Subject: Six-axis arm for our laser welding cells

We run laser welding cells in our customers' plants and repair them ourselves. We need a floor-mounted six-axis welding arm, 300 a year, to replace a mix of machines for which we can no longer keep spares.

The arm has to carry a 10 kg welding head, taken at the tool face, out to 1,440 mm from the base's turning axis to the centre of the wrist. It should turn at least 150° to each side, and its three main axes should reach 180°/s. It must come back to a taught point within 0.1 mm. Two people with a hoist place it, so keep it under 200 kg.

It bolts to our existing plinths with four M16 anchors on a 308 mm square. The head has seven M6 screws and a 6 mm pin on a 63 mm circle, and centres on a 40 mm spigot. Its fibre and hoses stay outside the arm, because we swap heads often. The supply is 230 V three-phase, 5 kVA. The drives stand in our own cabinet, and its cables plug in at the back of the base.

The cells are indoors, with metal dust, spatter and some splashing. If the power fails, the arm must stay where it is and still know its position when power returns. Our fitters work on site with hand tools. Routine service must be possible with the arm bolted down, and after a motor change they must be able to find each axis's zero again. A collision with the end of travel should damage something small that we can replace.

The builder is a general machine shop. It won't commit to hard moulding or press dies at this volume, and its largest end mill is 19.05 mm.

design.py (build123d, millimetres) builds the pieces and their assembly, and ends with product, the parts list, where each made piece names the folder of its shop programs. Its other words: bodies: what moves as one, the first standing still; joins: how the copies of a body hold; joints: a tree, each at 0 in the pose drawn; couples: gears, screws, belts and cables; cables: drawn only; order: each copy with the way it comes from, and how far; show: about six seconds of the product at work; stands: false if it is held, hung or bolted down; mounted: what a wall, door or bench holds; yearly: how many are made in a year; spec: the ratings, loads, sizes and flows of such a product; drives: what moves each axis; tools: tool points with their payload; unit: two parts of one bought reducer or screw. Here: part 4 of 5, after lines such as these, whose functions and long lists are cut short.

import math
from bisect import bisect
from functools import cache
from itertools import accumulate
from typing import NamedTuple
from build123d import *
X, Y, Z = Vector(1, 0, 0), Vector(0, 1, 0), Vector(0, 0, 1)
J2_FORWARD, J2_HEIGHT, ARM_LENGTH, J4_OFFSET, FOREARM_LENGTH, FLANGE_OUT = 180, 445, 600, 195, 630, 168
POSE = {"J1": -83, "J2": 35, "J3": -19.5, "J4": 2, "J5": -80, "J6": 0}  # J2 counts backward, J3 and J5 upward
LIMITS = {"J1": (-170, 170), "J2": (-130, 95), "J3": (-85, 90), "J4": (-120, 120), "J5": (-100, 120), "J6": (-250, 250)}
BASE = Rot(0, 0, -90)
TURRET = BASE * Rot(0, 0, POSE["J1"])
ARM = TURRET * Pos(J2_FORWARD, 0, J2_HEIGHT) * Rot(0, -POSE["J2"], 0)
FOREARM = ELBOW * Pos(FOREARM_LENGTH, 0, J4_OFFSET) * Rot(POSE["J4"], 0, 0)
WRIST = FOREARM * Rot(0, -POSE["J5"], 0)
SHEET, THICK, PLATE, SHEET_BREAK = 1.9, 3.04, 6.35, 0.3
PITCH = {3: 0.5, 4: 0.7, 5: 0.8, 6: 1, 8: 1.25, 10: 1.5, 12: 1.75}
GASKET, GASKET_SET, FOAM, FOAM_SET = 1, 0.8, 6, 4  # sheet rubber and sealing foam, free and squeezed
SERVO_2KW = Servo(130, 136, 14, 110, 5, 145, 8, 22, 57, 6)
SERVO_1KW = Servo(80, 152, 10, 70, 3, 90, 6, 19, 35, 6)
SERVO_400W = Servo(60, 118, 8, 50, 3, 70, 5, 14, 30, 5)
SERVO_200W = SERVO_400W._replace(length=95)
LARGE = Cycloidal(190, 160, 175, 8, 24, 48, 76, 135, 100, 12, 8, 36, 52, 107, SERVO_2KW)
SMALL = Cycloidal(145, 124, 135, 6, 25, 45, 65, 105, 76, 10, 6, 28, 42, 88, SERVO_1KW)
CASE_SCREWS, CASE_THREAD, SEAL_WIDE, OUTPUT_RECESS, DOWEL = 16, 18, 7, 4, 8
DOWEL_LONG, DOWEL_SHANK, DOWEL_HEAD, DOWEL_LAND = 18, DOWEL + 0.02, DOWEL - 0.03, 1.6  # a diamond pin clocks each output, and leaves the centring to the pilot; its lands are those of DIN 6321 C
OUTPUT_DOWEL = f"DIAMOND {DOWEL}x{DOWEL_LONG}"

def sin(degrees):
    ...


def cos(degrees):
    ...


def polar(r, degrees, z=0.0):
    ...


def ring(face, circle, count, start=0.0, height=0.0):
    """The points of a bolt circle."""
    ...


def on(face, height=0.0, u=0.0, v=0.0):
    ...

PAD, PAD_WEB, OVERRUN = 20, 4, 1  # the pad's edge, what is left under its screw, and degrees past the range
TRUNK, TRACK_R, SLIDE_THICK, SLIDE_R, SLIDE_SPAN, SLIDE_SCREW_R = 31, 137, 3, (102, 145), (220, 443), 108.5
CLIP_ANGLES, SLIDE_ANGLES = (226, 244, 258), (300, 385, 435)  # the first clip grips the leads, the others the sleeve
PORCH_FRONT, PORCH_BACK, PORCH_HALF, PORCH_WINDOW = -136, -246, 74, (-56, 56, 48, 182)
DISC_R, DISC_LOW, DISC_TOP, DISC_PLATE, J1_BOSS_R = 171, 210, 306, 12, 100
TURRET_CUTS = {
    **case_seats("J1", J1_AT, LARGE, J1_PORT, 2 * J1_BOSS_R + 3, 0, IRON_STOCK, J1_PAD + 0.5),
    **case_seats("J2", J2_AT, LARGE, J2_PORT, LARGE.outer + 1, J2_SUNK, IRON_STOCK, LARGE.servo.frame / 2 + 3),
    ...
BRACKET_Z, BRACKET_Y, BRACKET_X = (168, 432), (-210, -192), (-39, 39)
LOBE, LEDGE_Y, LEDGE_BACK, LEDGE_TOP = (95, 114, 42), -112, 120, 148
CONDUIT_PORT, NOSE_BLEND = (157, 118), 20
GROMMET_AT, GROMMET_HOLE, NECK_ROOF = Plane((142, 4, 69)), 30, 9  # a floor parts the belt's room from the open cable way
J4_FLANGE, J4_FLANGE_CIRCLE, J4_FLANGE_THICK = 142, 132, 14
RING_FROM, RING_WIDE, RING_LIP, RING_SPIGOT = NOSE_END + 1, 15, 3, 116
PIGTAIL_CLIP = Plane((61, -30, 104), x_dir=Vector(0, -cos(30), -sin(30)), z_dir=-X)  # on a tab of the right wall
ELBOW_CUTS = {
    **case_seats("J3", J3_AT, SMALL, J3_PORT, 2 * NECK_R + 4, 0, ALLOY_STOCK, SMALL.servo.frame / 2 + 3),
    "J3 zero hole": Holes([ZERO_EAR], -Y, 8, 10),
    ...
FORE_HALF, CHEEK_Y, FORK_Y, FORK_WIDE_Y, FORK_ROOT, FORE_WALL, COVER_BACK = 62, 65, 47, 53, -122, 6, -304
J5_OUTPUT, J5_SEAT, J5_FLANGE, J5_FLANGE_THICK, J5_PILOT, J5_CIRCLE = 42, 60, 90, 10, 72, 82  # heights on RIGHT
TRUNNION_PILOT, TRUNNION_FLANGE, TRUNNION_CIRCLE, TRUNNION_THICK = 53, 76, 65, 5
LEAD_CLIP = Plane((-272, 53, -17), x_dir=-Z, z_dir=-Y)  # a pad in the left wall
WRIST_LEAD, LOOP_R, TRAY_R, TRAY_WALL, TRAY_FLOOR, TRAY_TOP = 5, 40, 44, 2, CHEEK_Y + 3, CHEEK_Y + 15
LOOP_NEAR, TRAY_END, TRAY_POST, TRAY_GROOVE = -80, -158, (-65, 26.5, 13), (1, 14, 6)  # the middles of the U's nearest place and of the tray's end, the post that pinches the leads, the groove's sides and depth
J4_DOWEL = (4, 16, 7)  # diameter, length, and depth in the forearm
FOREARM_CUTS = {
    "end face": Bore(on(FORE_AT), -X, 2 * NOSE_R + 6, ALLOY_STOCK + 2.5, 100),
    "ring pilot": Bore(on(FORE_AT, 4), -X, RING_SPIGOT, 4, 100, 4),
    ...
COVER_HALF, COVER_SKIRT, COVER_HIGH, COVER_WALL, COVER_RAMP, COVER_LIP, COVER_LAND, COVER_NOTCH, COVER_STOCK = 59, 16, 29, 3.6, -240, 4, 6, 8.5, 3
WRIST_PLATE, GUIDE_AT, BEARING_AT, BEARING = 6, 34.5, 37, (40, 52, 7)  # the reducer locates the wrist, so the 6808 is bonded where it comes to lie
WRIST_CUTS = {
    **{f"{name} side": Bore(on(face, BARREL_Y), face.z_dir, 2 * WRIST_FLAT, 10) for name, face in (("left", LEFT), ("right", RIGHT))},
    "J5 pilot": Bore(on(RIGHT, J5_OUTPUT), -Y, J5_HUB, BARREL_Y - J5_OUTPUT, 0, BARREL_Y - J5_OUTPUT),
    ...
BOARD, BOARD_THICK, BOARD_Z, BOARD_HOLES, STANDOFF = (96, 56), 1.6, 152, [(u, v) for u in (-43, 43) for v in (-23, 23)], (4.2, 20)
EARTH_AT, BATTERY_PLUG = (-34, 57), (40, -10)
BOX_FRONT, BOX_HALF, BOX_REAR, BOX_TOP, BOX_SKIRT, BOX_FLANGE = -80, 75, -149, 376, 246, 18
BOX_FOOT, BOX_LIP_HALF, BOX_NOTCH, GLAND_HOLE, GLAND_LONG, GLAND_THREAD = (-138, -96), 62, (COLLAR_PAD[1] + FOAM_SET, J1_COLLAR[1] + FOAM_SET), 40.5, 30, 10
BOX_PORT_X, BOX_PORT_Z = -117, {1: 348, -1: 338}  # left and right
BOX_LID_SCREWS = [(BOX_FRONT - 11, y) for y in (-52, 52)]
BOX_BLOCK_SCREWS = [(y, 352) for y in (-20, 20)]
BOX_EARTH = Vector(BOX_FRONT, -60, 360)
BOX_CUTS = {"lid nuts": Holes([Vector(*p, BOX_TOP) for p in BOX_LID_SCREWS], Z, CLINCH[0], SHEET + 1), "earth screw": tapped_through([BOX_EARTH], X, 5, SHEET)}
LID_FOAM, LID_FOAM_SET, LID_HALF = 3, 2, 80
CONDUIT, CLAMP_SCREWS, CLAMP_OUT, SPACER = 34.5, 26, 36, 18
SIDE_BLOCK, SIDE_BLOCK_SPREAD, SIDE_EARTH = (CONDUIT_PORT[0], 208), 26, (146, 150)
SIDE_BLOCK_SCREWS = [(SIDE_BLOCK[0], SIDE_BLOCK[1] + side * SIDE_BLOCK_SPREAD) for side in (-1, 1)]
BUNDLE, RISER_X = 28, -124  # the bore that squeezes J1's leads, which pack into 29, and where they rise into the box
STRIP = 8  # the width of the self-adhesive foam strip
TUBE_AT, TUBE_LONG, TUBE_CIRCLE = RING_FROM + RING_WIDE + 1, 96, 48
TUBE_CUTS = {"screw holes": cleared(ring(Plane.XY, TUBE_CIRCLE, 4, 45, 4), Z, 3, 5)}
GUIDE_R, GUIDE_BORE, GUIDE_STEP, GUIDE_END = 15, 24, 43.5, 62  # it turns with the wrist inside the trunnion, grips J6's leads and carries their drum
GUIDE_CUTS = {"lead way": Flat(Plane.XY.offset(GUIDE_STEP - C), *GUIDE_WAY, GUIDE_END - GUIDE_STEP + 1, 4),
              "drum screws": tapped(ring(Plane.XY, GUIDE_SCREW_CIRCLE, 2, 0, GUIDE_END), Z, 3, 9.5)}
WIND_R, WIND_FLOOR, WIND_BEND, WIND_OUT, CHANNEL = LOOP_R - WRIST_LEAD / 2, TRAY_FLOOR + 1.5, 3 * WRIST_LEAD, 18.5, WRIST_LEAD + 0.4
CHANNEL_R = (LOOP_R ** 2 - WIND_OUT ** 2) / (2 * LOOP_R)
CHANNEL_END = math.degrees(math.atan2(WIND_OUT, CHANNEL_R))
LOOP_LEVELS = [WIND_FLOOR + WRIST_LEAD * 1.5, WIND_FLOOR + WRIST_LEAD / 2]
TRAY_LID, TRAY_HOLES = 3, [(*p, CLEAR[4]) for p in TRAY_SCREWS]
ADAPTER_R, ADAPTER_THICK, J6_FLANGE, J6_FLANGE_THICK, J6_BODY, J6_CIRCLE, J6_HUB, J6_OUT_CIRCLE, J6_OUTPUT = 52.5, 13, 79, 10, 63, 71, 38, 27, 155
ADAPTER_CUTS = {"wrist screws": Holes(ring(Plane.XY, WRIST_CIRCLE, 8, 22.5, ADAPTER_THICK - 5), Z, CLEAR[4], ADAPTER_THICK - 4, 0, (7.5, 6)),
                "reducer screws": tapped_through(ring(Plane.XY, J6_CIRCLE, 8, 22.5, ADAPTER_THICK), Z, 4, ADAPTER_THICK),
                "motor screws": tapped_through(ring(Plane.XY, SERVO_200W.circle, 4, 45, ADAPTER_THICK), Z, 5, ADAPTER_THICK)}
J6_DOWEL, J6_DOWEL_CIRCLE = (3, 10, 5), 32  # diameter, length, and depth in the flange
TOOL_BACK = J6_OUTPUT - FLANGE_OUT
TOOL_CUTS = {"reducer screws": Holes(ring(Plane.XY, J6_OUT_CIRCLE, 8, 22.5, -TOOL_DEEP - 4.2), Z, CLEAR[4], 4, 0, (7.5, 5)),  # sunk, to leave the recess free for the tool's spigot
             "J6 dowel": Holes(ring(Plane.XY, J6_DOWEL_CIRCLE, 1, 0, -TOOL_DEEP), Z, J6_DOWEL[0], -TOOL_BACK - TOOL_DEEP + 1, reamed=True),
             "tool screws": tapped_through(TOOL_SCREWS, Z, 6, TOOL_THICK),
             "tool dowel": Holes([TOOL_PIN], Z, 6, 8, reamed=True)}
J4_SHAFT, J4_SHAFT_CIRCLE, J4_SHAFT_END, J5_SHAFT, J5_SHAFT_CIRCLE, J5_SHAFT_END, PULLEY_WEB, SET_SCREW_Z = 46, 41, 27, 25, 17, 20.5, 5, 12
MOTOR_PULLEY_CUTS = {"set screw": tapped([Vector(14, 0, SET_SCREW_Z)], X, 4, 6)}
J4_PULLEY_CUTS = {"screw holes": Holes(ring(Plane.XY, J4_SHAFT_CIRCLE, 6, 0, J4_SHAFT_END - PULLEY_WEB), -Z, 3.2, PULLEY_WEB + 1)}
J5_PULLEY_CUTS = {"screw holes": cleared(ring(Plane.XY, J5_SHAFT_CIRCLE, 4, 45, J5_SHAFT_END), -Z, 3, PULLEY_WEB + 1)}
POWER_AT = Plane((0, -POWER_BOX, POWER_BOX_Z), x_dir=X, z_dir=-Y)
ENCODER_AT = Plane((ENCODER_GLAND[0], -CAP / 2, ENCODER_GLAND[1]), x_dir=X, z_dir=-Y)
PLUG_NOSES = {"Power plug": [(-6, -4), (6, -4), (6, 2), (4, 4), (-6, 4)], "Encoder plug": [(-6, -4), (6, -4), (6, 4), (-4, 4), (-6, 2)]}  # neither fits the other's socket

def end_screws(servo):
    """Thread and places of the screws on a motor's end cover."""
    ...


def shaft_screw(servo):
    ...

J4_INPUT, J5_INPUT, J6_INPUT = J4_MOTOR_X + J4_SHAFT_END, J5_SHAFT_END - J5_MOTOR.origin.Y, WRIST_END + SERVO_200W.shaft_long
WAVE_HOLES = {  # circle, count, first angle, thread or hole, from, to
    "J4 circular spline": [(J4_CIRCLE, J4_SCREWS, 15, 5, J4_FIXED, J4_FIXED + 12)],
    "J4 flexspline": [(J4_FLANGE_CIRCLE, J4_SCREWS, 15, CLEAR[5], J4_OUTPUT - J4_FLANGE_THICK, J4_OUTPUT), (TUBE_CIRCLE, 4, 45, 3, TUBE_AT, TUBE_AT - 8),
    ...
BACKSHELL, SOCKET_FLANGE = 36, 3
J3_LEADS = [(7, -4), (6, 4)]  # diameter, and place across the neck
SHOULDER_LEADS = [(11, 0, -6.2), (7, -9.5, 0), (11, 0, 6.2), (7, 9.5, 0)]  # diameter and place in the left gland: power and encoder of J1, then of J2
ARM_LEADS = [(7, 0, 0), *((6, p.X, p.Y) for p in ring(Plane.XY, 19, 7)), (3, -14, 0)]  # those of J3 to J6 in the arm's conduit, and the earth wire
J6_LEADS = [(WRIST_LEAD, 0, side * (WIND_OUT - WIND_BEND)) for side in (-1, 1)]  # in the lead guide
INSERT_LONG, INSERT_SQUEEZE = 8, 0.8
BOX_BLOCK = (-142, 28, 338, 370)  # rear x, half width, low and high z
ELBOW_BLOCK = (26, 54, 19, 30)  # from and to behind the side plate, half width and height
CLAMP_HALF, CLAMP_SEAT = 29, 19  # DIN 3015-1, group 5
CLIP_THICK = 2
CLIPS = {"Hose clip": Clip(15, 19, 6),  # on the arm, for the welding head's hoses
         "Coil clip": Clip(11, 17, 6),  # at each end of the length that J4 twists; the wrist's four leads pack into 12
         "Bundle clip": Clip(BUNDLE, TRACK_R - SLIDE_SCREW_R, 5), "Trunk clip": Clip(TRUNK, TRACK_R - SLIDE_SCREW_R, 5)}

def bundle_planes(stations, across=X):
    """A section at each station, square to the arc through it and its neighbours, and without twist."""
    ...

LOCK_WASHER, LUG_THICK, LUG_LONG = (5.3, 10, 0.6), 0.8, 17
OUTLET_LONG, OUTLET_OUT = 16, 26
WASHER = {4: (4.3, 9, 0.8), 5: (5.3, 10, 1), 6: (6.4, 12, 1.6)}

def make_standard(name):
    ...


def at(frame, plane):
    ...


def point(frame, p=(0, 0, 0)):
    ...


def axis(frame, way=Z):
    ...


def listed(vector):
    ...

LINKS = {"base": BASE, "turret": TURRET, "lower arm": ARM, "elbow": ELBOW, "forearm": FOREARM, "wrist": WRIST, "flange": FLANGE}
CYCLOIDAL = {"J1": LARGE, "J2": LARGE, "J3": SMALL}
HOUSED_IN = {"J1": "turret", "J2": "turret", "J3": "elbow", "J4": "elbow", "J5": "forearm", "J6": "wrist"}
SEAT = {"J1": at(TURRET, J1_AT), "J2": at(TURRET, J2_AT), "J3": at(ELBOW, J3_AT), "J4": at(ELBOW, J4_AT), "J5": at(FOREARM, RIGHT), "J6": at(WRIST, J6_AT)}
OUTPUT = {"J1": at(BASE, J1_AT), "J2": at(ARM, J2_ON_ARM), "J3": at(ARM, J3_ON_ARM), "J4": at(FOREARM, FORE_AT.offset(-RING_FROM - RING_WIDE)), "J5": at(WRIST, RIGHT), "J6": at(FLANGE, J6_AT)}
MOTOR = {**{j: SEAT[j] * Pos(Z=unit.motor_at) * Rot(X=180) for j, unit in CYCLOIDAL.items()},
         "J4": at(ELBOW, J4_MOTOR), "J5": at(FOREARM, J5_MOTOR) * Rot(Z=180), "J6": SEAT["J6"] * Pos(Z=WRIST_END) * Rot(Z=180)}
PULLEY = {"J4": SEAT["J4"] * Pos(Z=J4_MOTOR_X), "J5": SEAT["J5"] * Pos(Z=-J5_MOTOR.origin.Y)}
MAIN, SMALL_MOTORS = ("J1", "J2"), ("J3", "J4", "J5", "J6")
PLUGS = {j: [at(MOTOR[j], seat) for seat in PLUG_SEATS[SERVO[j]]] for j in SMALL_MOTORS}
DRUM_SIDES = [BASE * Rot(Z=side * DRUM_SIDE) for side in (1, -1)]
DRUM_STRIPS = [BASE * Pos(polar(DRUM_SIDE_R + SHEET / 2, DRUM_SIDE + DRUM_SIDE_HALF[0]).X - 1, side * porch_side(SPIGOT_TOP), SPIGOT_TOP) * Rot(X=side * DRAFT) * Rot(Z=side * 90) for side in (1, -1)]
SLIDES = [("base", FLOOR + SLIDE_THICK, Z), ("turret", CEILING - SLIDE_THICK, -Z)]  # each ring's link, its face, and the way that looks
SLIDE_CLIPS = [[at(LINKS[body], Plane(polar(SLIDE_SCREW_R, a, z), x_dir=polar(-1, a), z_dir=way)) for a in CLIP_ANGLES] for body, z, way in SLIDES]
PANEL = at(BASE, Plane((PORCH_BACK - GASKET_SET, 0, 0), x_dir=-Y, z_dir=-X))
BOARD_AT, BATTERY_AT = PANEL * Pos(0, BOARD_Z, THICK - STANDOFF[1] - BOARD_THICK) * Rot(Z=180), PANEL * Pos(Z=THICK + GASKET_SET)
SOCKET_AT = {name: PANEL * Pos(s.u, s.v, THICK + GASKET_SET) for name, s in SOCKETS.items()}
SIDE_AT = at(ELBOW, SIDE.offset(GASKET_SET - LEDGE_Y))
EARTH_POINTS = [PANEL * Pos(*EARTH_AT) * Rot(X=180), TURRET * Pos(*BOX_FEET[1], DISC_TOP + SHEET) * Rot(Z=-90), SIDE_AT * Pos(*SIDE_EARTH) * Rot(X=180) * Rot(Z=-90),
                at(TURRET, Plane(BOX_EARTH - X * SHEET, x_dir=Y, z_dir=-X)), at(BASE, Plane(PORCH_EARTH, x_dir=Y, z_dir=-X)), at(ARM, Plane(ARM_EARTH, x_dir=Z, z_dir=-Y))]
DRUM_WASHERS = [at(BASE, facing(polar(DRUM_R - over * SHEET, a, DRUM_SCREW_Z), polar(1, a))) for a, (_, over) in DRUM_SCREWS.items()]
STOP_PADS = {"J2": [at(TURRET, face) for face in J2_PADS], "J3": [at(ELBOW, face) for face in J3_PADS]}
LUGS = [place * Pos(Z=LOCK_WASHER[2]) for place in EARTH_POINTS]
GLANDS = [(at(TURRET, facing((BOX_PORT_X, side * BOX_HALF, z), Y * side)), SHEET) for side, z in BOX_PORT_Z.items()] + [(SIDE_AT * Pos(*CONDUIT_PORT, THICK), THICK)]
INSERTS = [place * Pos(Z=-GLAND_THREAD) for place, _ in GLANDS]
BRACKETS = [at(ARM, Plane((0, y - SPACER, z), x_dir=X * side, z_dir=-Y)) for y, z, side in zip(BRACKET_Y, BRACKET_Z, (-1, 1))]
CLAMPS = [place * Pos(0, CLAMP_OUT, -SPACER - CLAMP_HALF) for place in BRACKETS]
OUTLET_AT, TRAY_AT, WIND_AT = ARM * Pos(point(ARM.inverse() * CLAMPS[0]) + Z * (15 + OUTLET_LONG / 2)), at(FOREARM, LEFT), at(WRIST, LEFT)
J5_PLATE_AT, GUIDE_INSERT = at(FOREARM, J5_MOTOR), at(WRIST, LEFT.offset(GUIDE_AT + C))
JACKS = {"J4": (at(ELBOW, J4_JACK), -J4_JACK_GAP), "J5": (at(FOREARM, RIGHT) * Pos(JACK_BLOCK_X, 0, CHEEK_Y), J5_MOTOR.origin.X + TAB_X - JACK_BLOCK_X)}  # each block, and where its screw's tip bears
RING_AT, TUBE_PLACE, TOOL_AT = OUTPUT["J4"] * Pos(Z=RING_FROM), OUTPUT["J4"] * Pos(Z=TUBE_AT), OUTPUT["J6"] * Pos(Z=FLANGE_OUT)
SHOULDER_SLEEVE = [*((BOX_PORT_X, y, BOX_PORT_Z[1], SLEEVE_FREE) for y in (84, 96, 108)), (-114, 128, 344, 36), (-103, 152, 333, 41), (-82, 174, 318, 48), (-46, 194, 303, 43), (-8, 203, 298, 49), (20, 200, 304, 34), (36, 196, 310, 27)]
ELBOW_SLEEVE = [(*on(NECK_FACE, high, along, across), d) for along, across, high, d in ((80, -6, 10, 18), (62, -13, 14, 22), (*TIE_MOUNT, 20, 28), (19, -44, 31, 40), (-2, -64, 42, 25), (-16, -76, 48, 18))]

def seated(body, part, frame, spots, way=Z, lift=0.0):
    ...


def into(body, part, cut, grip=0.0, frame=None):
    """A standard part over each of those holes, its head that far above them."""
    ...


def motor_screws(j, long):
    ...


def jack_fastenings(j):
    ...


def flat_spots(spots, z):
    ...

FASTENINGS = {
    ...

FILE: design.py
    "box earth screw": into("turret", "ISO7380 M5x12", BOX_CUTS["earth screw"]),
    "box earth nut": seated("turret", "ISO4032 M5", LUGS[3], [Z * LUG_THICK]),
    "lid nuts": seated("turret", "CLINCH M4", TURRET, flat_spots(BOX_LID_SCREWS, BOX_TOP - SHEET), -Z),
    "lid screws": into("turret", "ISO7380 M4x10", BOX_CUTS["lid nuts"], LID_FOAM_SET + SHEET),
    **{f"box back screw {k}": into("turret", "ISO7380 M4x8", TURRET_CUTS[f"box back screw {k}"], SHEET) for k in (1, 2, 3, 4)},
    **{f"bracket screws {k + 1}": seated("lower arm", "ISO4762 M6x35", ARM, [(x, y - CLIP_THICK * (x > 0), z) for x in BRACKET_X], -Y, SPACER + THICK) for k, (y, z) in enumerate(zip(BRACKET_Y, BRACKET_Z))},
    **{f"clamp screws {k + 1}": seated("lower arm", "ISO4762 M6x80", place, [(side * CLAMP_SCREWS, 0, -CLAMP_SEAT) for side in (1, -1)], -Z) for k, place in enumerate(CLAMPS)},
    **{f"clamp nuts {k + 1}": seated("lower arm", "ISO10511 M6", place, [(side * CLAMP_SCREWS, CLAMP_OUT, THICK) for side in (1, -1)]) for k, place in enumerate(BRACKETS)},
    "rear plate screws": into("elbow", "ISO7380 M4x10", ELBOW_CUTS["rear plate screws"], GASKET_SET + SHEET),
    "side plate screws": into("elbow", "ISO7380 M4x12", ELBOW_CUTS["side plate screws"], GASKET_SET + THICK),
    "elbow connector screws": seated("elbow", "ISO7380 M4x12", SIDE_AT, flat_spots(SIDE_BLOCK_SCREWS, THICK)),
    "elbow earth screw": seated("elbow", "ISO7380 M5x12", SIDE_AT, flat_spots([SIDE_EARTH], THICK)),
    "elbow earth nut": seated("elbow", "ISO4032 M5", LUGS[2], [Z * LUG_THICK]),
    **motor_screws("J4", 16),
    "J4 set screw": into("J4 rotor", "ISO4026 M4x5", MOTOR_PULLEY_CUTS["set screw"], 0, MOTOR["J4"]),
    "J4 plate washers": into("elbow", "ISO7089 M6", ELBOW_CUTS["motor plate posts"], PLATE),
    "J4 plate screws": into("elbow", "ISO4762 M6x16", ELBOW_CUTS["motor plate posts"], PLATE + WASHER[6][2]),
    **jack_fastenings("J4"),
    "J4 pulley screws": into("J4 input", "ISO4762 M3x12", J4_PULLEY_CUTS["screw holes"], 0, PULLEY["J4"]),
    "J4 case screws": into("elbow", "ISO4762 M5x20", ELBOW_CUTS["J4 screws"]),
    "J4 output screws": into("forearm", "ISO4762 M5x25", FOREARM_CUTS["J4 screws"], RING_LIP + J4_FLANGE_THICK),
    "J4 dowel": into("forearm", "ISO2338 {}x{}".format(*J4_DOWEL), FOREARM_CUTS["J4 dowel"], -J4_DOWEL[2]),
    "tube screws": into("forearm", "ISO4762 M3x10", TUBE_CUTS["screw holes"], 0, TUBE_PLACE),
    **motor_screws("J5", 20),
    "J5 motor nuts": seated("forearm", "ISO10511 M5", MOTOR["J5"], ring(Plane.XY, SERVO_200W.circle, 4, 45, THICK)),
    "J5 set screw": into("J5 rotor", "ISO4026 M4x5", MOTOR_PULLEY_CUTS["set screw"], 0, MOTOR["J5"]),
    "J5 plate washers": into("forearm", "ISO7089 M5", FOREARM_CUTS["motor plate screws"], THICK),
    "J5 plate screws": into("forearm", "ISO4762 M5x12", FOREARM_CUTS["motor plate screws"], THICK + WASHER[5][2]),
    **jack_fastenings("J5"),
    "J5 pulley screws": seated("J5 input", "ISO4762 M3x12", PULLEY["J5"], J5_PULLEY_CUTS["screw holes"].spots, Z, PULLEY_WEB),
    "J5 case screws": into("forearm", "ISO4762 M4x20", FOREARM_CUTS["J5 screws"], J5_FLANGE_THICK),
    "J5 output screws": seated("wrist", "ISO4762 M5x16", WRIST, WRIST_CUTS["J5 screws"].spots, Y, WRIST_PLATE),
    "lead clip screw": into("forearm", "ISO4762 M6x25", FOREARM_CUTS["lead clip hole"]),
    "lead clip nut": seated("forearm", "ISO10511 M6", at(FOREARM, LEAD_CLIP), [Z * CLIP_THICK]),
    "pigtail clip screw": into("elbow", "ISO4762 M6x12", ELBOW_CUTS["clip screw"], CLIP_THICK),
    "lead drum screws": into("wrist", "ISO4762 M3x16", GUIDE_CUTS["drum screws"], WIND_FLOOR - GUIDE_END, WIND_AT),
    "tray washers": into("forearm", "ISO7089 M4", FOREARM_CUTS["tray screws"], TRAY_TOP + TRAY_LID - CHEEK_Y),
    "tray screws": into("forearm", "ISO7380 M4x25", FOREARM_CUTS["tray screws"], TRAY_TOP + TRAY_LID - CHEEK_Y + WASHER[4][2]),
    "trunnion screws": into("forearm", "ISO7380 M4x16", FOREARM_CUTS["trunnion screws"], TRUNNION_THICK),
    **{f"{name} cover screws": into("forearm", "ISO4762 M4x16", FOREARM_CUTS[f"{name} cover screws"], GASKET_SET + COVER_LAND) for name in ("left", "right")},
    **motor_screws("J6", 20),
    "J6 shaft screw": seated("J6 rotor", "ISO4762 M5x12", SEAT["J6"], [Z * (J6_INPUT + 3)]),
    "J6 case screws": into("wrist", "ISO4762 M4x20", ADAPTER_CUTS["reducer screws"], J6_FLANGE_THICK, MOTOR["J6"]),
    "adapter screws": into("wrist", "ISO4762 M4x16", ADAPTER_CUTS["wrist screws"], 0, MOTOR["J6"]),
    "J6 dowel": seated("flange", "ISO2338 {}x{}".format(*J6_DOWEL), TOOL_AT, ring(Plane.XY, J6_DOWEL_CIRCLE, 1, 0, TOOL_BACK + J6_DOWEL[2]), -Z),
    "flange screws": into("flange", "ISO4762 M4x12", TOOL_CUTS["reducer screws"], 0, TOOL_AT),
}
KINDS = {"ISO4762": "Cap screw", "ISO7380": "Button screw", "ISO4017": "Hexagon bolt", "ISO4026": "Set screw", "ISO4032": "Nut", "ISO10511": "Lock nut", "CLINCH": "Clinch nut",
         "ISO7089": "Washer", "ISO2338": "Dowel", "DIAMOND": "Dowel", "ORING": "O-ring", "STANDOFF": "Standoff"}


def standard(part):
    """Every copy of a standard part, in place."""
    shape = make_standard(part)
    return [place * shape for f in FASTENINGS.values() if f.part == part for place in f.places]


def piece_name(part):
    return " ".join([KINDS[part.split()[0]], part.split()[1]])


def copies(role):
    part, before = FASTENINGS[role].part, list(FASTENINGS)[:list(FASTENINGS).index(role)]
    first = sum(len(FASTENINGS[other].places) for other in before if FASTENINGS[other].part == part)
    return [f"{piece_name(part)}-{first + k + 1}" for k in range(len(FASTENINGS[role].places))]


# ---- Pieces and units
GREY, BLACK = "#d5d5da paint", "black paint"
MADE = {
    "Base": ("cast iron", BLACK), "Turret": ("ductile iron", GREY), "Lower arm": ("ductile iron", GREY),
    **dict.fromkeys(("Elbow housing", "Forearm", "Side cover", "Wrist body"), ("aluminium A356", GREY)),
    **dict.fromkeys(("Base drum", "Drum side", "Bottom cover", "Connector plate", "Battery cover", "Junction box", "Box lid", "Box back", "Conduit bracket", "Rear plate"), ("steel DC01", BLACK)),
    "Side plate": ("steel DC01", GREY), "J4 motor plate": ("mild steel S235", "zinc steel"), "Jack block": ("mild steel S235", "zinc steel"), "J5 motor plate": ("steel DC01", "zinc steel"),
    **dict.fromkeys(("J4 ring", "Motor pulley", "J4 pulley", "J5 pulley"), ("aluminium 6061-T6", "aluminium")),
    **dict.fromkeys(("Trunnion", "Adapter ring", "Tool flange"), ("steel C45", "blackened steel")),
    **dict.fromkeys(("Panel gasket", "Battery gasket", "Rear gasket", "Side gasket", "Cover gasket"), ("rubber NBR", "black rubber")), **dict.fromkeys(("Lid gasket", "Box mat"), ("foam", "black rubber")),
    **dict.fromkeys(("Cable tube", "Slide ring", "Tray lid"), ("acetal (POM)", "white plastic")), "Lead guide": ("PA6", "white plastic"), "Battery board": ("FR4", "green plastic"),
    **dict.fromkeys(("Drum liner", "Skirt liner"), ("PET", "black plastic")), **dict.fromkeys(("Lead drum", "Loop tray"), ("PA12", "white plastic")),
}
MOTOR_NAME = {"J1": ("Main motor", 1), "J2": ("Main motor", 2), "J3": ("Elbow motor", 1), "J4": ("Roll motor", 1), "J5": ("Wrist motor", 1), "J6": ("Wrist motor", 2)}
MOTOR_PARTS = {"case": ("aluminium", BLACK), "stator": ("steel", "copper"), "rotor": ("steel", "steel"), "brake": ("steel", "blackened steel"), "encoder": ("plastic", "black plastic")}
MOTOR_UNITS = {"Main motor": (SERVO_2KW, "2 kW 7.7 Nm", (2600, 2700, 1750, 1000, 150)), "Elbow motor": (SERVO_1KW, "1 kW 3.18 Nm", (1100, 1100, 700, 550, 150)),
               "Roll motor": (SERVO_400W, "400 W 1.27 Nm", (480, 480, 300, 270, 70)), "Wrist motor": (SERVO_200W, "200 W 0.64 Nm", (400, 310, 210, 220, 60))}
REDUCER_NAME = {"J1": ("Main reducer", 1), "J2": ("Main reducer", 2), "J3": ("Elbow reducer", 1)}
REDUCER_PARTS = ("case", "output", "input gear", "bearing")
REDUCER_UNITS = {"Main reducer": (LARGE, "size 40E, 412 Nm", (3900, 4600, 440, 330)), "Elbow reducer": (SMALL, "size 20E, 167 Nm", (1900, 2300, 175, 250))}
WAVE_PARTS = ("circular spline", "flexspline", "wave generator")
WAVE_UNITS = {"J4": ("size 32, hollow shaft", (1600, 1050, 450)), "J5": ("size 20, input shaft", (450, 240, 150)), "J6": ("size 17, motor mount", (400, 150, 110))}
CYCLOIDAL_RATIO, WAVE_RATIO = 81, 50
PLATED = {"ISO7380 M4x8", "ISO7380 M4x10", "ISO7380 M4x12", "ISO7380 M5x12", *(f"ISO4762 M{size}" for size in ("3x6", "4x8", "4x20", "5x8", "6x20", "6x35", "8x25", "8x40"))}


def threads(spots, way, d, depth, pitch=0.0, male=False):
    return [{"male": male, "d": d, "pitch": pitch or PITCH[d], "from": listed(p), "to": listed(p - way * depth)} for p in map(Vector, spots)]


def bought(name, material, finish, grams, tapped_holes=(), **words):
    return {"bought": name, "material": material, "finish": finish, "grams": grams, **({"threads": tapped_holes} if tapped_holes else {}), **words}


def motor_pieces(name, servo, rating, grams):
    holes = {"case": [t for k, (d, spots) in enumerate(end_screws(servo)) for t in threads(spots, POWER_AT.z_dir if k == 2 else -Z, d, 10)],
             "rotor": threads([Z * servo.shaft_long], Z, shaft_screw(servo), 18)}
    if servo is SERVO_2KW:
        holes["case"] += threads([POWER_AT.origin], POWER_AT.z_dir, 16, 10, 1.5) + threads([ENCODER_AT.origin], ENCODER_AT.z_dir, 12, 8, 1.5)
    sold = f"AC servo motor 230 V {rating}, {servo.frame} frame, with shaft seal, 24 V brake, thermal protector and absolute encoder"
    return {f"{name} {part}": bought(sold, *look, g, holes.get(part)) for (part, look), g in zip(MOTOR_PARTS.items(), grams)}


def reducer_pieces(name, unit, rating, grams):
    holes = {"output": threads(ring(Plane.XY, unit.out_circle, unit.out_count, 180 / unit.out_count), -Z, unit.out_screw, 24)}
    return {f"{name} {part}": bought(f"cycloidal reducer {rating}, {CYCLOIDAL_RATIO}:1", "steel", "steel", g, holes.get(part)) for part, g in zip(REDUCER_PARTS, grams)}


def wave_pieces(j, rating, grams):
    holes = lambda name: [t for circle, count, start, d, a, b in WAVE_HOLES[name] if d in PITCH for t in threads(ring(Plane.XY, circle, count, start, a), Z, d, a - b)]
    return {f"{j} {part}": bought(f"strain wave reducer {rating}, {WAVE_RATIO}:1, with crossed roller bearing", "steel", "steel", g, holes(f"{j} {part}")) for part, g in zip(WAVE_PARTS, grams)}


PIECES = {
    **{name: {"folder": name.lower().replace(" ", "_"), "material": material, "finish": finish} for name, (material, finish) in MADE.items()},
    **{piece: words for name, unit in MOTOR_UNITS.items() for piece, words in motor_pieces(name, *unit).items()},
    **{piece: words for name, unit in REDUCER_UNITS.items() for piece, words in reducer_pieces(name, *unit).items()},
    **{piece: words for j, unit in WAVE_UNITS.items() for piece, words in wave_pieces(j, *unit).items()},
    **{f"{name} seal": bought(f"rotary shaft seal {unit.hub} x {unit.seal} x {SEAL_WIDE} FKM", "rubber FKM", "brown rubber", 12) for name, (unit, *_) in REDUCER_UNITS.items()},

    **{f"Wrist bearing {name} ring": bought("sealed ball bearing 6808-2RS, 40 x 52 x 7", "steel", "steel", 16) for name in ("inner", "outer")},
    "J4 belt": bought("timing belt HTD 375-5M-9", "rubber CR", "black rubber", 12),
    "J5 belt": bought("timing belt HTD 520-5M-9", "rubber CR", "black rubber", 17),
    "Grease plug": bought("screw plug DIN 908 M8x1 with seal", "steel", "zinc steel", 4, threads([Vector()], Z, 8, 6, 1, True)),
    "Stop buffer": bought("polyurethane buffer sleeve 25 x 32 x 32, 90 Shore A", "TPU", "black plastic", 12),
    "Stop pad": bought(f"polyurethane stop block {PAD} x {PAD} x {PAD}, 70 Shore D, counterbored for M4", "TPU", "grey plastic", 9),
    "Conduit outlet": bought(f"hinged branch outlet for {CONDUIT} mm corrugated conduit", "PA6", "black plastic", 7),
    "Power socket": bought("circular flange socket IP65 with clamp backshell, shell 32, 35 poles, 500 V 23 A, keyed", "aluminium", "nickel", 150),
    "Encoder socket": bought("circular flange socket IP65 with clamp backshell, shell 24, 24 poles, 50 V 3 A, keyed", "aluminium", "nickel", 90),
    **{f"{name} socket gasket": bought(f"flange gasket for a shell {shell} socket, {GASKET} mm", "rubber CR", "black rubber", 1) for name, shell in (("Power", 32), ("Encoder", 24))},
    "Box connector": bought("modular plug connector block, 72 poles, 400 V 25 A, keyed", "plastic", "grey plastic", 160, threads([(BOX_FRONT - SHEET, *p) for p in BOX_BLOCK_SCREWS], X, 4, 10)),
    "Elbow connector": bought("modular plug connector block, 48 poles, 400 V 16 A, keyed", "plastic", "grey plastic", 90, threads([Y * SIDE_BLOCK_SPREAD * side for side in (-1, 1)], Z, 4, 10)),
    "Earth lug": bought("crimp ring lug for the earth wire, M5, 2.5 mm2", "copper", "tin", 1),
    "Lock washer": bought("serrated lock washer DIN 6798 A 5.3", "steel", "zinc steel", 0.3),
    "Power plug": bought("keyed right-angle servo plug IP65 for motor, earth and brake, 400 V 16 A", "plastic", "black plastic", 10),
    "Encoder plug": bought("keyed right-angle servo plug IP65 for the encoder, 50 V 1 A", "plastic", "black plastic", 10),
    "Grommet": bought(f"split cable grommet {GROMMET_HOLE} x {NECK_ROOF}, two holes", "rubber EPDM", "black rubber", 11),
    "Sealing cap": bought("bore sealing cap 10 x 4 NBR", "rubber NBR", "black rubber", 0.4),
    "Conduit gland": bought("conduit gland M40x1.5 for 34.5 mm corrugated conduit", "PA6", "black plastic", 35, threads([Vector()], Z, 40, GLAND_THREAD, 1.5, True)),
    **{name: bought(f"slit multiple sealing insert {size}, {len(leads)} holes", "rubber NBR", "black rubber", grams)
       for name, size, leads, grams in (("Shoulder insert", "M40", SHOULDER_LEADS, 8), ("Conduit insert", "M40", ARM_LEADS, 8), ("Guide insert", "M32", J6_LEADS, 5))},
    **{name: bought(f"self-adhesive closed-cell EPDM foam strip {STRIP} x {FOAM}, cut to length", "foam", "black rubber", 1) for name in ("Drum strip", "Back strip", "Collar strip")},
    "Gland nut": bought("gland lock nut M40x1.5", "PA6", "black plastic", 6, threads([Vector()], -Z, 40, 6, 1.5)),
    "Power gland": bought("cable gland M16x1.5, brass", "brass", "nickel", 30, threads([Vector()], Z, 16, 8, 1.5, True)),
    "Encoder gland": bought("cable gland M12x1.5, brass", "brass", "nickel", 16, threads([Vector()], Z, 12, 6, 1.5, True)),
    "Clamp half": bought("pipe clamp half DIN 3015-1, group 5, 35 mm", "PP", "black plastic", 25),
    "Spacer": bought(f"spacer sleeve 6.4 x 13 x {SPACER}", "steel", "blackened steel", 16),
    **{name: bought(f"rubber-lined P-clip DIN 3016, {clip.d} mm", "steel", "black rubber", round(0.8 * clip.d)) for name, clip in CLIPS.items()},
    "Shoulder sleeve": bought("wrap-round cable sleeve 50 mm, silicone-coated glass cloth", "fabric", "black fabric", 30),
    "Elbow sleeve": bought("wrap-round cable sleeve 40 mm, silicone-coated glass cloth", "fabric", "black fabric", 12),
    **{f"Cable tie {name}": bought(f"cable tie 4 x {name}", "PA6", "black plastic", 1, flexible=True) for name in (100, 150, 200)},
    "Mounting tie": bought("push-mount cable tie 4 x 120", "PA6", "black plastic", 1, flexible=True),
    **{piece_name(f.part): {"bought": f.part, **({"finish": "zinc steel"} if f.part in PLATED else {})} for f in FASTENINGS.values() if f.part != OUTPUT_DOWEL},
    piece_name(OUTPUT_DOWEL): bought(f"diamond locating pin {DOWEL} x {DOWEL_LONG}, hardened and ground, with a p6 shank", "steel", "steel", 6),
}


def motor(j, *parts):
    name, n = MOTOR_NAME[j]
    return [f"{name} {part}-{n}" for part in parts or MOTOR_PARTS]


def reducer(j, *parts):
    if j in WAVE_UNITS:
        return [f"{j} {part}-1" for part in parts or WAVE_PARTS]
    name, n = REDUCER_NAME[j]
    return [f"{name} {part}-{k}" for part in parts or REDUCER_PARTS for k in ((2 * n - 1, 2 * n) if part == "bearing" else (n,))]


def pair(name, k):
    return [f"{name}-{2 * k + 1}", f"{name}-{2 * k + 2}"]


def ones(*names):
    return [f"{name}-1" for name in names]


def slide_clips(k):
    return [f"Bundle clip-{k + 1}", *pair("Trunk clip", k)]


def earth_parts(*numbers):
    return [f"{name}-{n}" for n in numbers for name in ("Lock washer", "Earth lug")]


def drain_plug(j):
    return [f"Grease plug-{int(j[1]) + len(CYCLOIDAL)}"]


def plugs_of(j):
    return [f"{name}-{SMALL_MOTORS.index(j) + 1}" for name in PLUG_NOSES]


def drive_of(j):
    """What stays with the housing of a joint."""
    fixed = motor(j, "case", "stator", "brake", "encoder") + (plugs_of(j) if j in SMALL_MOTORS else [f"Power gland-{j[1]}", f"Encoder gland-{j[1]}"])
    return fixed + (reducer(j, "case", "bearing", "seal") + [f"Grease plug-{j[1]}"] if j in CYCLOIDAL else reducer(j, "circular spline"))


TIE_NAMES = ones("Cable tie 200", "Cable tie 150", "Mounting tie", "Cable tie 100")
DRUM_WASHER_NAMES = [f"Lock washer-{len(EARTH_POINTS) + k + 1}" for k in range(len(DRUM_WASHERS))]
GLAND_INSERTS, SOCKET_GASKETS = ones("Shoulder insert") + pair("Conduit insert", 0), ones("Power socket gasket", "Encoder socket gasket")
BODIES = {
    "base": ones("Base", "Base drum", "Bottom cover", "Connector plate", "Panel gasket", "Battery board", "Power socket", "Encoder socket", "Stop buffer", "Slide ring", "Drum liner", "Battery cover", "Battery gasket")
    + earth_parts(1, 5) + DRUM_WASHER_NAMES + SOCKET_GASKETS + pair("Drum side", 0) + pair("Drum strip", 0) + slide_clips(0) + reducer("J1", "output") + drain_plug("J1"),
    "turret": ones("Turret", "Junction box", "Box lid", "Box back", "Box connector", "Box mat", "Lid gasket", "Collar strip", "Shoulder insert", "Conduit insert", "Shoulder sleeve", "Skirt liner") + pair("Back strip", 0)
    + ["Slide ring-2"] + earth_parts(2, 4) + pair("Stop pad", 0) + slide_clips(1) + pair("Conduit gland", 0) + pair("Gland nut", 0) + TIE_NAMES[:2] + drive_of("J1") + drive_of("J2"),
    "lower arm": ones("Lower arm", "Conduit outlet") + earth_parts(6) + [name for piece, pairs in (("Conduit bracket", 1), ("Hose clip", 1), ("Clamp half", 2), ("Spacer", 4)) for k in range(pairs) for name in pair(piece, k)]
    + reducer("J2", "output") + reducer("J3", "output") + drain_plug("J2") + drain_plug("J3"),
    "elbow": ones("Elbow housing", "Rear plate", "Rear gasket", "Side plate", "Side gasket", "Elbow connector", "Elbow sleeve", "Grommet", "J4 motor plate", "Jack block", "J4 belt")
    + ["Conduit gland-3", "Gland nut-3", "Conduit insert-2", "Coil clip-2"] + earth_parts(3) + pair("Stop pad", 1) + TIE_NAMES[2:] + drive_of("J3") + drive_of("J4"),
    "forearm": ones("Forearm", "J4 ring", "Cable tube", "J4 flexspline", "J5 motor plate", "J5 belt", "Trunnion", "Wrist bearing inner ring", "Coil clip", "Loop tray", "Tray lid") + ["Jack block-2"]
    + pair("Side cover", 0) + pair("Cover gasket", 0) + drive_of("J5"),
    "wrist": ones("Wrist body", "Adapter ring", "J5 flexspline", "Wrist bearing outer ring", "Lead guide", "Guide insert", "Lead drum") + drive_of("J6"),
    "flange": ones("Tool flange", "J6 flexspline", "Sealing cap"),
    **{f"{j} rotor": motor(j, "rotor") + reducer(j, "input gear") for j in CYCLOIDAL},
    **{f"{j} rotor": motor(j, "rotor") + [f"Motor pulley-{k + 1}"] for k, j in enumerate(PULLEY)},
    **{f"{j} input": ones(f"{j} wave generator", f"{j} pulley") for j in PULLEY},
    "J6 rotor": motor("J6", "rotor") + ones("J6 wave generator"),
}

# ---- Joints and drives
CHAIN = dict(zip(POSE, zip(LINKS, list(LINKS)[1:])))
AXIS = {j: axis(SEAT[j]) * (-1 if j in ("J2", "J3") else 1) for j in POSE}
# The reducers set the torques of J1 to J3, and the drives' current limits hold the motors to them. Level at full stretch with 10 kg, J2 and J3 are a little over rated, at under half their peak.
RATINGS = {"J1": (412, 1029, 214), "J2": (412, 1029, 214), "J3": (167, 412, 211), "J4": (76, 216, 211), "J5": (32, 73, 352), "J6": (21, 44, 720)}  # N m rated and peak, degrees a second
RATIO = {"J1": -CYCLOIDAL_RATIO, "J2": CYCLOIDAL_RATIO, "J3": -CYCLOIDAL_RATIO, "J4": -WAVE_RATIO, "J5": -WAVE_RATIO, "J6": -WAVE_RATIO}


def hinge(name, j, frame, parent, child, **words):
    return {"name": name, "type": "hinge", "on": parent, "moves": child, "at": listed(frame.position), "axis": listed(AXIS[j]), **words}


# ---- Cables. The cabinet holds the breaker, fuses, drives, contactors and stop circuit; its two cables plug into the base.
# 230 V three-phase from six servo drives, peak 23 A (J1, J2), 15 A (J3), 8 A (J4), 5 A (J5, J6), and earth: power socket, a screened lead for each motor through J1's sleeve, box connector, motor.
# The leads have 4 x 1.5 mm2 (J1, J2; 11 across), 4 x 0.75 (J3; 7) or 4 x 0.5 (J4 to J6; 6), and a pair for the brake: 18 phases, 12 brake wires and earth take 31 of the socket's 35 poles.
# From the elbow connector on, J5 and J6 have torsion leads of 4 x 0.34 and a pair, 5 across.
# Earth, 2.5 mm2: from the power socket to the base casting and the connector plate; from the box connector to the turret and the box; on in the arm's conduit, with a branch to the lower arm, to the elbow's side plate.
# 24 V 3 A from the drives' brake outputs, in the same leads, holds the six spring-applied brakes open; the stop circuit cuts both rails.
# 5 V 1 A and RS-485 from the drives' encoder inputs, on 24 poles: encoder socket, a screened lead for each motor, box connector, encoder. Each encoder also reads and reports its motor's thermal protector.
# 3.6 V 1 mA from the battery board, which has a diode for each cell, joins those leads in the socket's backshell, and keeps the encoders' turn counts. The leads of J3 to J6 run on in the arm's conduit to the elbow connector.
def way(body, *corners):
    """A cable's stations: at its ends, and half way between the corners that it rounds. A corner may name another link."""
    spots = [(c[0], point(LINKS[c[0]], c[1:])) if isinstance(c, tuple) and len(c) == 4 else (body, point(LINKS[body], c)) for c in corners]
    legs = list(zip(spots, spots[1:]))
    shares = [0, *[0.5] * (len(legs) - 2), 1]
    return [[(a if share < 1 else b)[0], listed(a[1] + (b[1] - a[1]) * share), listed((b[1] - a[1]).normalized())] for (a, b), share in zip(legs, shares)]


def sleeved(body, stations, u, v, across=X):
    return [[body, listed(point(LINKS[body], on(plane, 0, u, v))), listed(axis(LINKS[body], plane.z_dir))] for plane in bundle_planes(stations, across)]


def entering(body, place, height=0.0, u=0.0, along=-Z):
    """The station at which a lead enters its plug or gland."""
    return [[body, listed(point(place, (u, 0, height))), listed(axis(place, along))]]


def rounding(body, place, r, start, end):
    """Stations along an arc about the place's Z."""
    count = math.ceil((end - start) / 45)
    return [[body, listed(point(place, polar(r, a))), listed(axis(place, polar(1, a + 90)))] for a in (start + (end - start) * k / count for k in range(count + 1))]


def backward(stations):
    return [[body, spot, listed(-Vector(along))] for body, spot, along in stations[::-1]]


def cable(d, *stations, finish="black rubber"):
    return {"d": d, "finish": finish, "through": [s for part in stations for s in part]}


def earth_wire(n, *stations):
    return cable(3, *stations, entering(next(body for body, names in BODIES.items() if f"Earth lug-{n}" in names), LUGS[n - 1], 2.5, LUG_LONG - 5, -X), finish="green rubber")


def in_porch(*corners):
    return way("base", *((PORCH_BACK + x, y, z) for x, y, z in corners))


# Each lead through J1: its diameter, its place in its socket's clamp, and its place in the bundle
TRUNK_LEADS = {"power": [(11, (0.5, -7.4), (-3.7, -8.2)), (11, (0.5, 7.4), (-3.7, 8.2)), (7, (8, 0), (3.2, -2.3)), (6, (-9, -3.6), (-10.9, -3.6)), (6, (-9, 3.6), (-10.9, 3.6)), (6, (-3.8, 0), (-6.1, 0))],
               "encoder": [(7, (4.5, -3.6), (9.1, -6.1)), (7, (4.5, 3.6), (11, 0.7)), (6, (-1.5, 6.5), (9.2, 6.9)), (6, (-1.5, -6.5), (4.4, -10.6)), (6, (-6.5, 2.6), (4.4, 10.6)), (6, (-1, 0), (3.8, 4.2))]}
TRUNK_BEND = 348 + POSE["J1"] / 2  # where the rolling bend begins; it moves half as far as J1, and spans 230, over seven times the sleeve
TRUNK_ENTRY, TRUNK_RISER = [(-155, -27, 81), (-143, -32, 75), (-114, -68, 51)], [(-117, -69, 267), (-123, -36, 268), (RISER_X, -9, 287), (RISER_X, 0, DISC_TOP + FOAM), (RISER_X, 0, BOX_BLOCK[2])]


def trunk_run(z, way, turn):
    """From the clips of a slide ring along it to the bend."""
    first, *_, last = (a + turn for a in CLIP_ANGLES)
    count = round((TRUNK_BEND - last) / 24)
    held = [(first, CLIPS["Bundle clip"].loop.Z), (first + 15, CLIPS["Trunk clip"].loop.Z), (last, CLIPS["Trunk clip"].loop.Z)]
    return [polar(TRACK_R, a, z) + way * high for a, high in held + [(last + (TRUNK_BEND - last) * (k + 1) / count, TRUNK / 2) for k in range(count)]]


@cache
def trunk_planes():
    """The sections of J1's harness in the base's frame, from the porch to the box, each with the link that it goes with."""
    low, high = (trunk_run(z, way, turn) for (_, z, way), turn in zip(SLIDES, (0, POSE["J1"])))
    r = (high[-1].Z - low[-1].Z) / 2
    bend = [polar(TRACK_R, TRUNK_BEND + math.degrees(r * sin(a) / TRACK_R), low[-1].Z + r - r * cos(a)) for a in range(36, 180, 36)]
    still, turning = [*TRUNK_ENTRY, *low, *bend[:2]], [*bend[2:], *high[::-1], *(point(Rot(Z=POSE["J1"]), p) for p in TRUNK_RISER)]
    return list(zip(["base"] * len(still) + ["turret"] * len(turning), bundle_planes([tuple(p) for p in still + turning], Y)))


def in_trunk(u=0.0, v=0.0):
    return [[body, listed(point(BASE, on(plane, 0, u, v))), listed(axis(BASE, plane.z_dir))] for body, plane in trunk_planes()]


def trunk_lead(socket, d, clamped_at, bundled_at):
    pins = SOCKET_AT[socket] * Pos(-clamped_at[0], clamped_at[1])
    return cable(d, entering("base", pins, -14), entering("base", pins, -BACKSHELL), in_trunk(*bundled_at))


def shoulder_lead(k, j, seat, long, *corners):
    d, u, v = SHOULDER_LEADS[k]
    start = entering("turret", GLANDS[0][0] * Pos(0, v), BOX_BLOCK[1] - BOX_HALF, u, Z)
    return cable(d, start, sleeved("turret", SHOULDER_SLEEVE, u, v), way("turret", *corners)[1:-1], entering("turret", at(MOTOR[j], seat), long))


def conduit_leads(d, u, v):
    """A lead's two ends, from the arm's conduit through its inserts to the box connector and to the elbow connector."""
    box, side = (place * Pos(u, v) for place, _ in GLANDS[1:])
    rise = SIDE_BLOCK[1] - ELBOW_BLOCK[3] - CONDUIT_PORT[1] - v
    ends = [(entering("turret", box), entering("turret", box, -GLAND_THREAD), entering("turret", box * Pos(0, sum(BOX_BLOCK[2:]) / 2 - BOX_PORT_Z[-1]), BOX_BLOCK[1] - BOX_HALF)),
            (entering("elbow", side), entering("elbow", side, -GLAND_THREAD), entering("elbow", side * Pos(0, rise), v - THICK - sum(ELBOW_BLOCK[:2]) / 2, along=Y))]
    return [cable(d, *end, finish="green rubber" if d == 3 else "black rubber") for end in ends]


def clamped(k, *heights):
    """Corners on the line along which the conduit runs through a clamp."""
    return [("lower arm", *(point(ARM.inverse() * CLAMPS[k]) + Z * z)) for z in heights]


def plugged(j, k):
    return entering(HOUSED_IN[j], PLUGS[j][k], 7, 16, -X)


ELBOW_FACE = LEDGE_Y - GASKET_SET + ELBOW_BLOCK[1]
TUBE_BACK, TUBE_FRONT = TUBE_AT - TUBE_LONG, TUBE_AT + 4 - FOREARM_LENGTH


def elbow_lead(k, *corners):
    """From the elbow connector down through the grommet, out of the neck's slot and through the sleeve to J3's motor."""
    (d, across), (x, y, z) = J3_LEADS[k], GROMMET_AT.origin
    level = 196 + across
    inside = way("elbow", (x, ELBOW_FACE, level), (x, across - 30, level), (x, across - 30, 140 + across), (x, y + across, 2 * (z + NECK_ROOF) - 50), (x, y + across, 50), (x, y + across, 20), (118, y + across, -4))
    return cable(d, inside[:-1], sleeved("elbow", ELBOW_SLEEVE, 0, -across), way("elbow", ELBOW_SLEEVE[-1][:3], *corners)[1:-1], plugged("J3", k))


# The wrist's four leads leave J4's tube in a braided sleeve, and make one loose turn before the elbow's clip, so that J4 twists 680 of their length; from there they lie still
PIGTAIL = [(121, -23, 191), (100, -31, 178), (77, -28, 160), (51, 15, 144), (62, 54, 180), (76, 53, 206), (92, 33, 230), (100, 0, 239), (92, -45, 217), (72, -54, 177), (60, -44, 152)]
ELBOW_RUN = [(64, -3, 88), (94, -9, 88), (110, -31, 110), (115, -51, 149), (101, -44, 184), (115, -27, 211), (142, -39, 227), (146, ELBOW_FACE + 6, 228), (146, ELBOW_FACE, 228)]
COIL_LOOP = CLIPS["Coil clip"].loop
BEHIND_J4 = [(TUBE_BACK + 20, 0, J4_OFFSET), (TUBE_BACK, 0, J4_OFFSET), *PIGTAIL, *(tuple(PIGTAIL_CLIP.from_local_coords(COIL_LOOP + Y * along)) for along in (8, -8)), *ELBOW_RUN]


def through_j4(y, z):
    """From the elbow connector through both clips, at that place in the bundle."""
    loop = LEAD_CLIP.from_local_coords(COIL_LOOP)
    spots = [(TUBE_FRONT, 0, 0), loop - X * 8, loop + X * 8]
    return backward(sleeved("elbow", BEHIND_J4, y, -z, Y)) + [station for spot in spots for station in entering("forearm", FOREARM * Pos(Vector(spot) + (0, y, z)), along=X)]


def rolling(k):
    """J6's lead along the cheek's groove, round the tray's post, through the U, round the drum and into the guide."""
    level, (_, _, v), run = LOOP_LEVELS[k], J6_LEADS[k], TRAY_R - WRIST_LEAD / 2
    curl, bend, sunk = (18.5, 15.5)[k], WIND_OUT - v, CHEEK_Y - TRAY_GROOVE[2] / 2
    tray, drum, middle = TRAY_AT * Pos(Z=level), WIND_AT * Pos(Z=level), LOOP_NEAR - math.radians(POSE["J5"] - LIMITS["J5"][0]) * LOOP_R / 2
    return [*(station for u in (-190, -114) for station in entering("forearm", TRAY_AT * Pos(u, run - 2 * curl), sunk, along=X)),
            *rounding("forearm", tray * Pos(TRAY_POST[0], run - curl), curl, -90, 90), *rounding("forearm", tray * Pos(middle), run, 90, 270), *rounding("forearm", tray, LOOP_R, -90, -45),
            *rounding("wrist", drum, LOOP_R, POSE["J5"] + 20, CHANNEL_END)[:-1], *rounding("wrist", drum * Pos(CHANNEL_R, WIND_OUT), CHANNEL_R, CHANNEL_END, 180)[:-1],
            *rounding("wrist", at(WIND_AT, Plane((0, WIND_OUT, level - bend), x_dir=Z, z_dir=X)), bend, 0, 90),
            *(station for height in (INSERT_LONG, 0) for station in entering("wrist", GUIDE_INSERT * Pos(0, v), height))]


def service_loop(side):
    """The slack in the wrist with which J6's motor is drawn out to its plugs."""
    return way("wrist", *((x, y, side * z) for x, y, z in ((0, 35, 3.5), (0, 19, 3.5), (-16, 20, 42), (-48, 8, 18), (-36, -28, 8), (2, -27, 8), (2, -8, 8))))[1:-1]


# Where the conduit loops past J2 and J3, outside the arm, it wears jackets of silicone-coated glass cloth against spatter
JACKET = 0.5
CONDUIT_LOOPS = [
    way("turret", (BOX_PORT_X, -BOX_HALF - GLAND_LONG, BOX_PORT_Z[-1]), (BOX_PORT_X, -200, BOX_PORT_Z[-1]), (70, -238, 244), (222, -266, 368), *clamped(0, -64, -15)),
    way("lower arm", *clamped(1, 15, 58), (-13, -263, 615), ("elbow", 60, -307, 90), ("elbow", CONDUIT_PORT[0], -240, CONDUIT_PORT[1]), ("elbow", CONDUIT_PORT[0], LEDGE_Y - GASKET_SET - THICK - GLAND_LONG, CONDUIT_PORT[1])),
]
CABLES = [
    cable(TRUNK, in_trunk()[len(TRUNK_ENTRY) + 1:-len(TRUNK_RISER) - 1], finish="black fabric"),
    *(trunk_lead(socket, *lead) for socket, leads in TRUNK_LEADS.items() for lead in leads),
    cable(3, in_porch((16, 33, 96), (52, 37, 96), (52, 37, 118), (2, 37, 116), (2, 38, 166), (16, 40, 162))[:-1], entering("base", BOARD_AT * Pos(*BATTERY_PLUG), BOARD_THICK)),
    earth_wire(1, in_porch((16, -25, 69), (46, -25, 64), (42, 0, 53), (2, -2, EARTH_AT[1]), (2, 10, EARTH_AT[1]))[:-1]),
    earth_wire(2, way("turret", (-104, 24, BOX_BLOCK[2]), (-104, 24, 322), (-104, 36, 311), (-104, 46, 311))[:-1]),
    earth_wire(3, entering("elbow", SIDE_AT * Pos(SIDE_EARTH[0], 192), -ELBOW_BLOCK[0], along=Z)),
    earth_wire(4, entering("turret", LUGS[3], 2.5, -BOX_EARTH.Y - BOX_BLOCK[1], -X)),
    earth_wire(5, in_porch((16, -34, 72), (58, -30, 68), (62, -24, 34), (60, 34, 32), (22, 36, 36), (21, 14, 62), (21, -20, 60))[:-1]),
    earth_wire(6, entering("lower arm", OUTLET_AT * Pos(Y=CONDUIT / 2 - 3), along=Y), rounding("lower arm", at(OUTLET_AT, Plane((0, OUTLET_OUT, -9), x_dir=Z, z_dir=-X)), 9, 0, 90),
               entering("lower arm", OUTLET_AT * Pos(Y=OUTLET_OUT + 9), -40)),
    shoulder_lead(0, "J1", POWER_AT, 24, (34, 196, 314), (66, 186, 326), (56, 156, 386), (0, 152, 440), (0, 102, 440)),
    shoulder_lead(1, "J1", ENCODER_AT, 18, (36, 204, 308), (72, 192, 320), (72, 160, 414), (-15, 110, 497), (-15, 59, 497)),
    shoulder_lead(2, "J2", POWER_AT, 24, (34, 196, 302), (90, 180, 312), (180, 101, 290), (180, 101, 343)),
    shoulder_lead(3, "J2", ENCODER_AT, 18, (32, 188, 308), (80, 168, 322), (165, 158, 322), (165, 158, 386)),
    cable(CONDUIT, entering("turret", GLANDS[1][0], along=Z),
          CONDUIT_LOOPS[0], way("lower arm", *clamped(0, 15, 100), *clamped(1, -100, -15)), CONDUIT_LOOPS[1],
          entering("elbow", GLANDS[2][0]), finish="black plastic"),
    *(cable(CONDUIT + 2 * JACKET, loop, finish="black fabric") for loop in CONDUIT_LOOPS),
    *(end for lead in ARM_LEADS for end in conduit_leads(*lead)),
    *(elbow_lead(k, *corners) for k, corners in enumerate((((39, 109, -120), (28, 107, -69), (47, 64, -47), (47, 64, -4)), ((48, 125, -111), (47, 126, -69), (47, 126, -4))))),
    *(cable(6, way("elbow", (152, ELBOW_FACE, z), (152, y, z), *corners)[:-1], plugged("J4", k))
      for k, (y, z, *corners) in enumerate(((-24, 190, (148, -33, 96), (151, 35, 93), (94, 39, 76), (95, 38, 104)), (-31, 182, (153, -39, 89), (150, 33, 87), (52, 30, 76), (53, 38, 104))))),
    *(cable(WRIST_LEAD, through_j4(-WRIST_LEAD / 2, side * WRIST_LEAD / 2), plugged("J5", k)) for k, side in enumerate((1, -1))),
    *(cable(WRIST_LEAD, through_j4(WRIST_LEAD / 2, side * WRIST_LEAD / 2), rolling(k), service_loop(side), plugged("J6", k)) for k, side in enumerate((1, -1))),
    cable(13, through_j4(0, 0)[len(ELBOW_RUN) + 2:-2], finish="black fabric"),
]


# ---- Order of assembly, from the base outward. The harness is laid and plugged before each clip, grommet, plate and cover closes on it, but has no steps of its own
def put(names, frame, toward=Z, travel=80):
    return {"put": names, "from": listed(axis(frame, toward)), "travel": travel}


def fit(role, travel=80, toward=Z):
    return put(copies(role), FASTENINGS[role].places[0], toward, travel)


def aside(name, names, *steps):
    """A group that is built on the bench, beginning with those copies."""
    return {"group": name, "steps": [{"put": names}, *steps]}


def cycloidal_steps(j):
    seat = SEAT[j]
    return [aside(f"{j} reducer", reducer(j), fit(f"{j} case ring", 100), fit(f"{j} output ring", 100, -Z)), put(reducer(j, "seal"), seat, Z, 200),
            put([f"@{j} reducer"], seat, -Z, 150), fit(f"{j} case screws", 120), put([f"Grease plug-{j[1]}"], seat, Z, 200),
            aside(f"{j} motor", motor(j), *(fit(role) for role in FASTENINGS if role.startswith(f"{j} end"))),
            put([f"@{j} motor"], seat, Z, 260), fit(f"{j} motor screws", 220), fit(f"{j} shaft screw", 120),
            *(plug(j) if j in SMALL_MOTORS else [put([f"{name} gland-{j[1]}"], at(MOTOR[j], seat)) for name, seat in (("Power", POWER_AT), ("Encoder", ENCODER_AT))])]


def plug(j):
    return [put(plugs_of(j), PLUGS[j][0], Z, 25)]


def belt_motor(j):
    return aside(f"{j} motor", motor(j), put([f"{j} motor plate-1"], MOTOR[j]), *(fit(role, 140) for role in FASTENINGS if role.startswith(f"{j} motor")),
                 put([f"Motor pulley-{int(j[1]) - 3}"], MOTOR[j]), fit(f"{j} set screw"), *plug(j))


def jack(j, travel):
    return [aside(f"{j} jack", [f"Jack block-{int(j[1]) - 3}"], fit(f"{j} jack nut"), fit(f"{j} jack screw")), put([f"@{j} jack"], JACKS[j][0], Z, travel), fit(f"{j} jack block screws", travel)]


def gland(k):
    return [aside(f"gland {k + 1}", [f"Conduit gland-{k + 1}"], put([GLAND_INSERTS[k]], INSERTS[k], -Z, 20)), put([f"@gland {k + 1}"], GLANDS[k][0]),
            {"put": [f"Gland nut-{k + 1}"], "path": [listed(axis(GLANDS[k][0]) * -12), listed(axis(TURRET, -X) * 100)]} if k < 2 else put([f"Gland nut-{k + 1}"], GLANDS[k][0], -Z)]


def earthing(n):
    return [put([name], EARTH_POINTS[n - 1], Z, 15) for name in earth_parts(n)]


def stop_pads(j):
    return [step for k, (name, place) in enumerate(zip(pair("Stop pad", int(j[1]) - 2), STOP_PADS[j])) for step in (put([name], place, Z, 25), fit(f"{j} pad screw {k + 1}", 40))]


def conduit_clamp(n):
    place, spacers = BRACKETS[n - 1], pair("Spacer", 2 * n - 2) + pair("Spacer", 2 * n - 1)
    return [aside(f"clamp {n}", [f"Conduit bracket-{n}"], put(spacers[1::2], place, -Z), *(put([half], place, -Z) for half in pair("Clamp half", n - 1)), fit(f"clamp screws {n}", 100), fit(f"clamp nuts {n}")),
            put(spacers[::2], place), put([f"@clamp {n}"], place, Z, 120), put([f"Hose clip-{n}"], place), fit(f"bracket screws {n}")]


def slide_ring(k):
    body, _, toward = SLIDES[k]
    return [put([f"Slide ring-{k + 1}"], BASE, toward, 240), fit(f"{body} ring screws", 240)]


def trunk_clips(k, lift, sideways):
    """J1's harness is clipped under the upturned turret, and later to the base's floor from the side, while the drum is off."""
    paths = [[listed(axis(place) * lift)] + [listed(axis(place, -X) * 120)] * sideways for place in SLIDE_CLIPS[k]]
    return [*({"put": [name], "path": path} for name, path in zip(slide_clips(k), paths)), fit(f"{SLIDES[k][0]} clip screws", lift + 36)]


def output_steps(j, travel):
    return [fit(f"{j} output screws", travel), put(drain_plug(j), OUTPUT[j], -Z, travel)]


def through_window(names, lift):
    """In at the forearm's left window, back along the wall, and onto the pad."""
    return {"put": names, "path": [listed(axis(FOREARM, move)) for move in (Y * -lift, X * 80, Y * 100)]}


def wrapped(*names):
    return [{"put": [name], "in_place": "wound" if "sleeve" in name else "tied"} for name in names]


ORDER = [
    # The column is built upside down in a cradle, so that the base is lowered on J1's output and screwed from above; then it is turned over and bolted down
    aside("column", ones("Turret"), *slide_ring(1), *trunk_clips(1, 120, False), put(ones("Skirt liner"), BASE, -Z, 100), *cycloidal_steps("J1"),
          aside("base", ones("Base"), fit("J1 dowel"), *slide_ring(0), put(ones("Drum liner"), BASE, Z, 220), *earthing(5), fit("base earth stud")),
          put(["@base"], BASE, -Z, 100), *output_steps("J1", 280), put(ones("Bottom cover"), BASE, -Z), fit("bottom cover screws")),
    {"put": ["@column"]}, *cycloidal_steps("J2"), *stop_pads("J2"), fit("left pad plugs"), fit("right pad plugs"), fit("stop pin"), put(ones("Stop buffer"), BASE),

    aside("panel", ones("Connector plate"), fit("standoffs", 30, -Z), put(SOCKET_GASKETS, PANEL), put(ones("Power socket", "Encoder socket"), PANEL), fit("power socket screws"), fit("power socket nuts"), fit("socket screws"),
          fit("earth washer"), fit("earth screw"), *earthing(1), fit("earth nut"), put(ones("Battery board"), BOARD_AT, -Z), fit("board screws")),
    # The panel is wired and screwed on while the harness is still loose, and can be drawn out through the porch
    put(ones("Panel gasket"), PANEL), put(["@panel"], PANEL), fit("panel screws"), put(ones("Battery gasket"), PANEL), put(ones("Battery cover"), PANEL), fit("battery cover screws"), *trunk_clips(0, 24, True),
    *(put([f"Drum strip-{k + 1}"], place, X, 40) for k, place in enumerate(DRUM_STRIPS)), *(put([f"Drum side-{k + 1}"], place, X, 120) for k, place in enumerate(DRUM_SIDES)),
    put(ones("Base drum"), BASE, X, 220), *(step for k, place in enumerate(DRUM_WASHERS) for step in (put([DRUM_WASHER_NAMES[k]], place), fit(f"drum screw {k + 1}"))),
    put(ones("Box mat"), TURRET, -X, 120), put(ones("Collar strip"), TURRET, Z, 120),
    aside("box", ones("Junction box"), fit("lid nuts", 20), fit("box earth screw"), *earthing(4), fit("box earth nut"), put(ones("Box connector"), TURRET, -X, 100), fit("box connector screws")),
    put(["@box"], TURRET, Z, 240), *earthing(2), fit("box screws", 100), *gland(0), *gland(1),
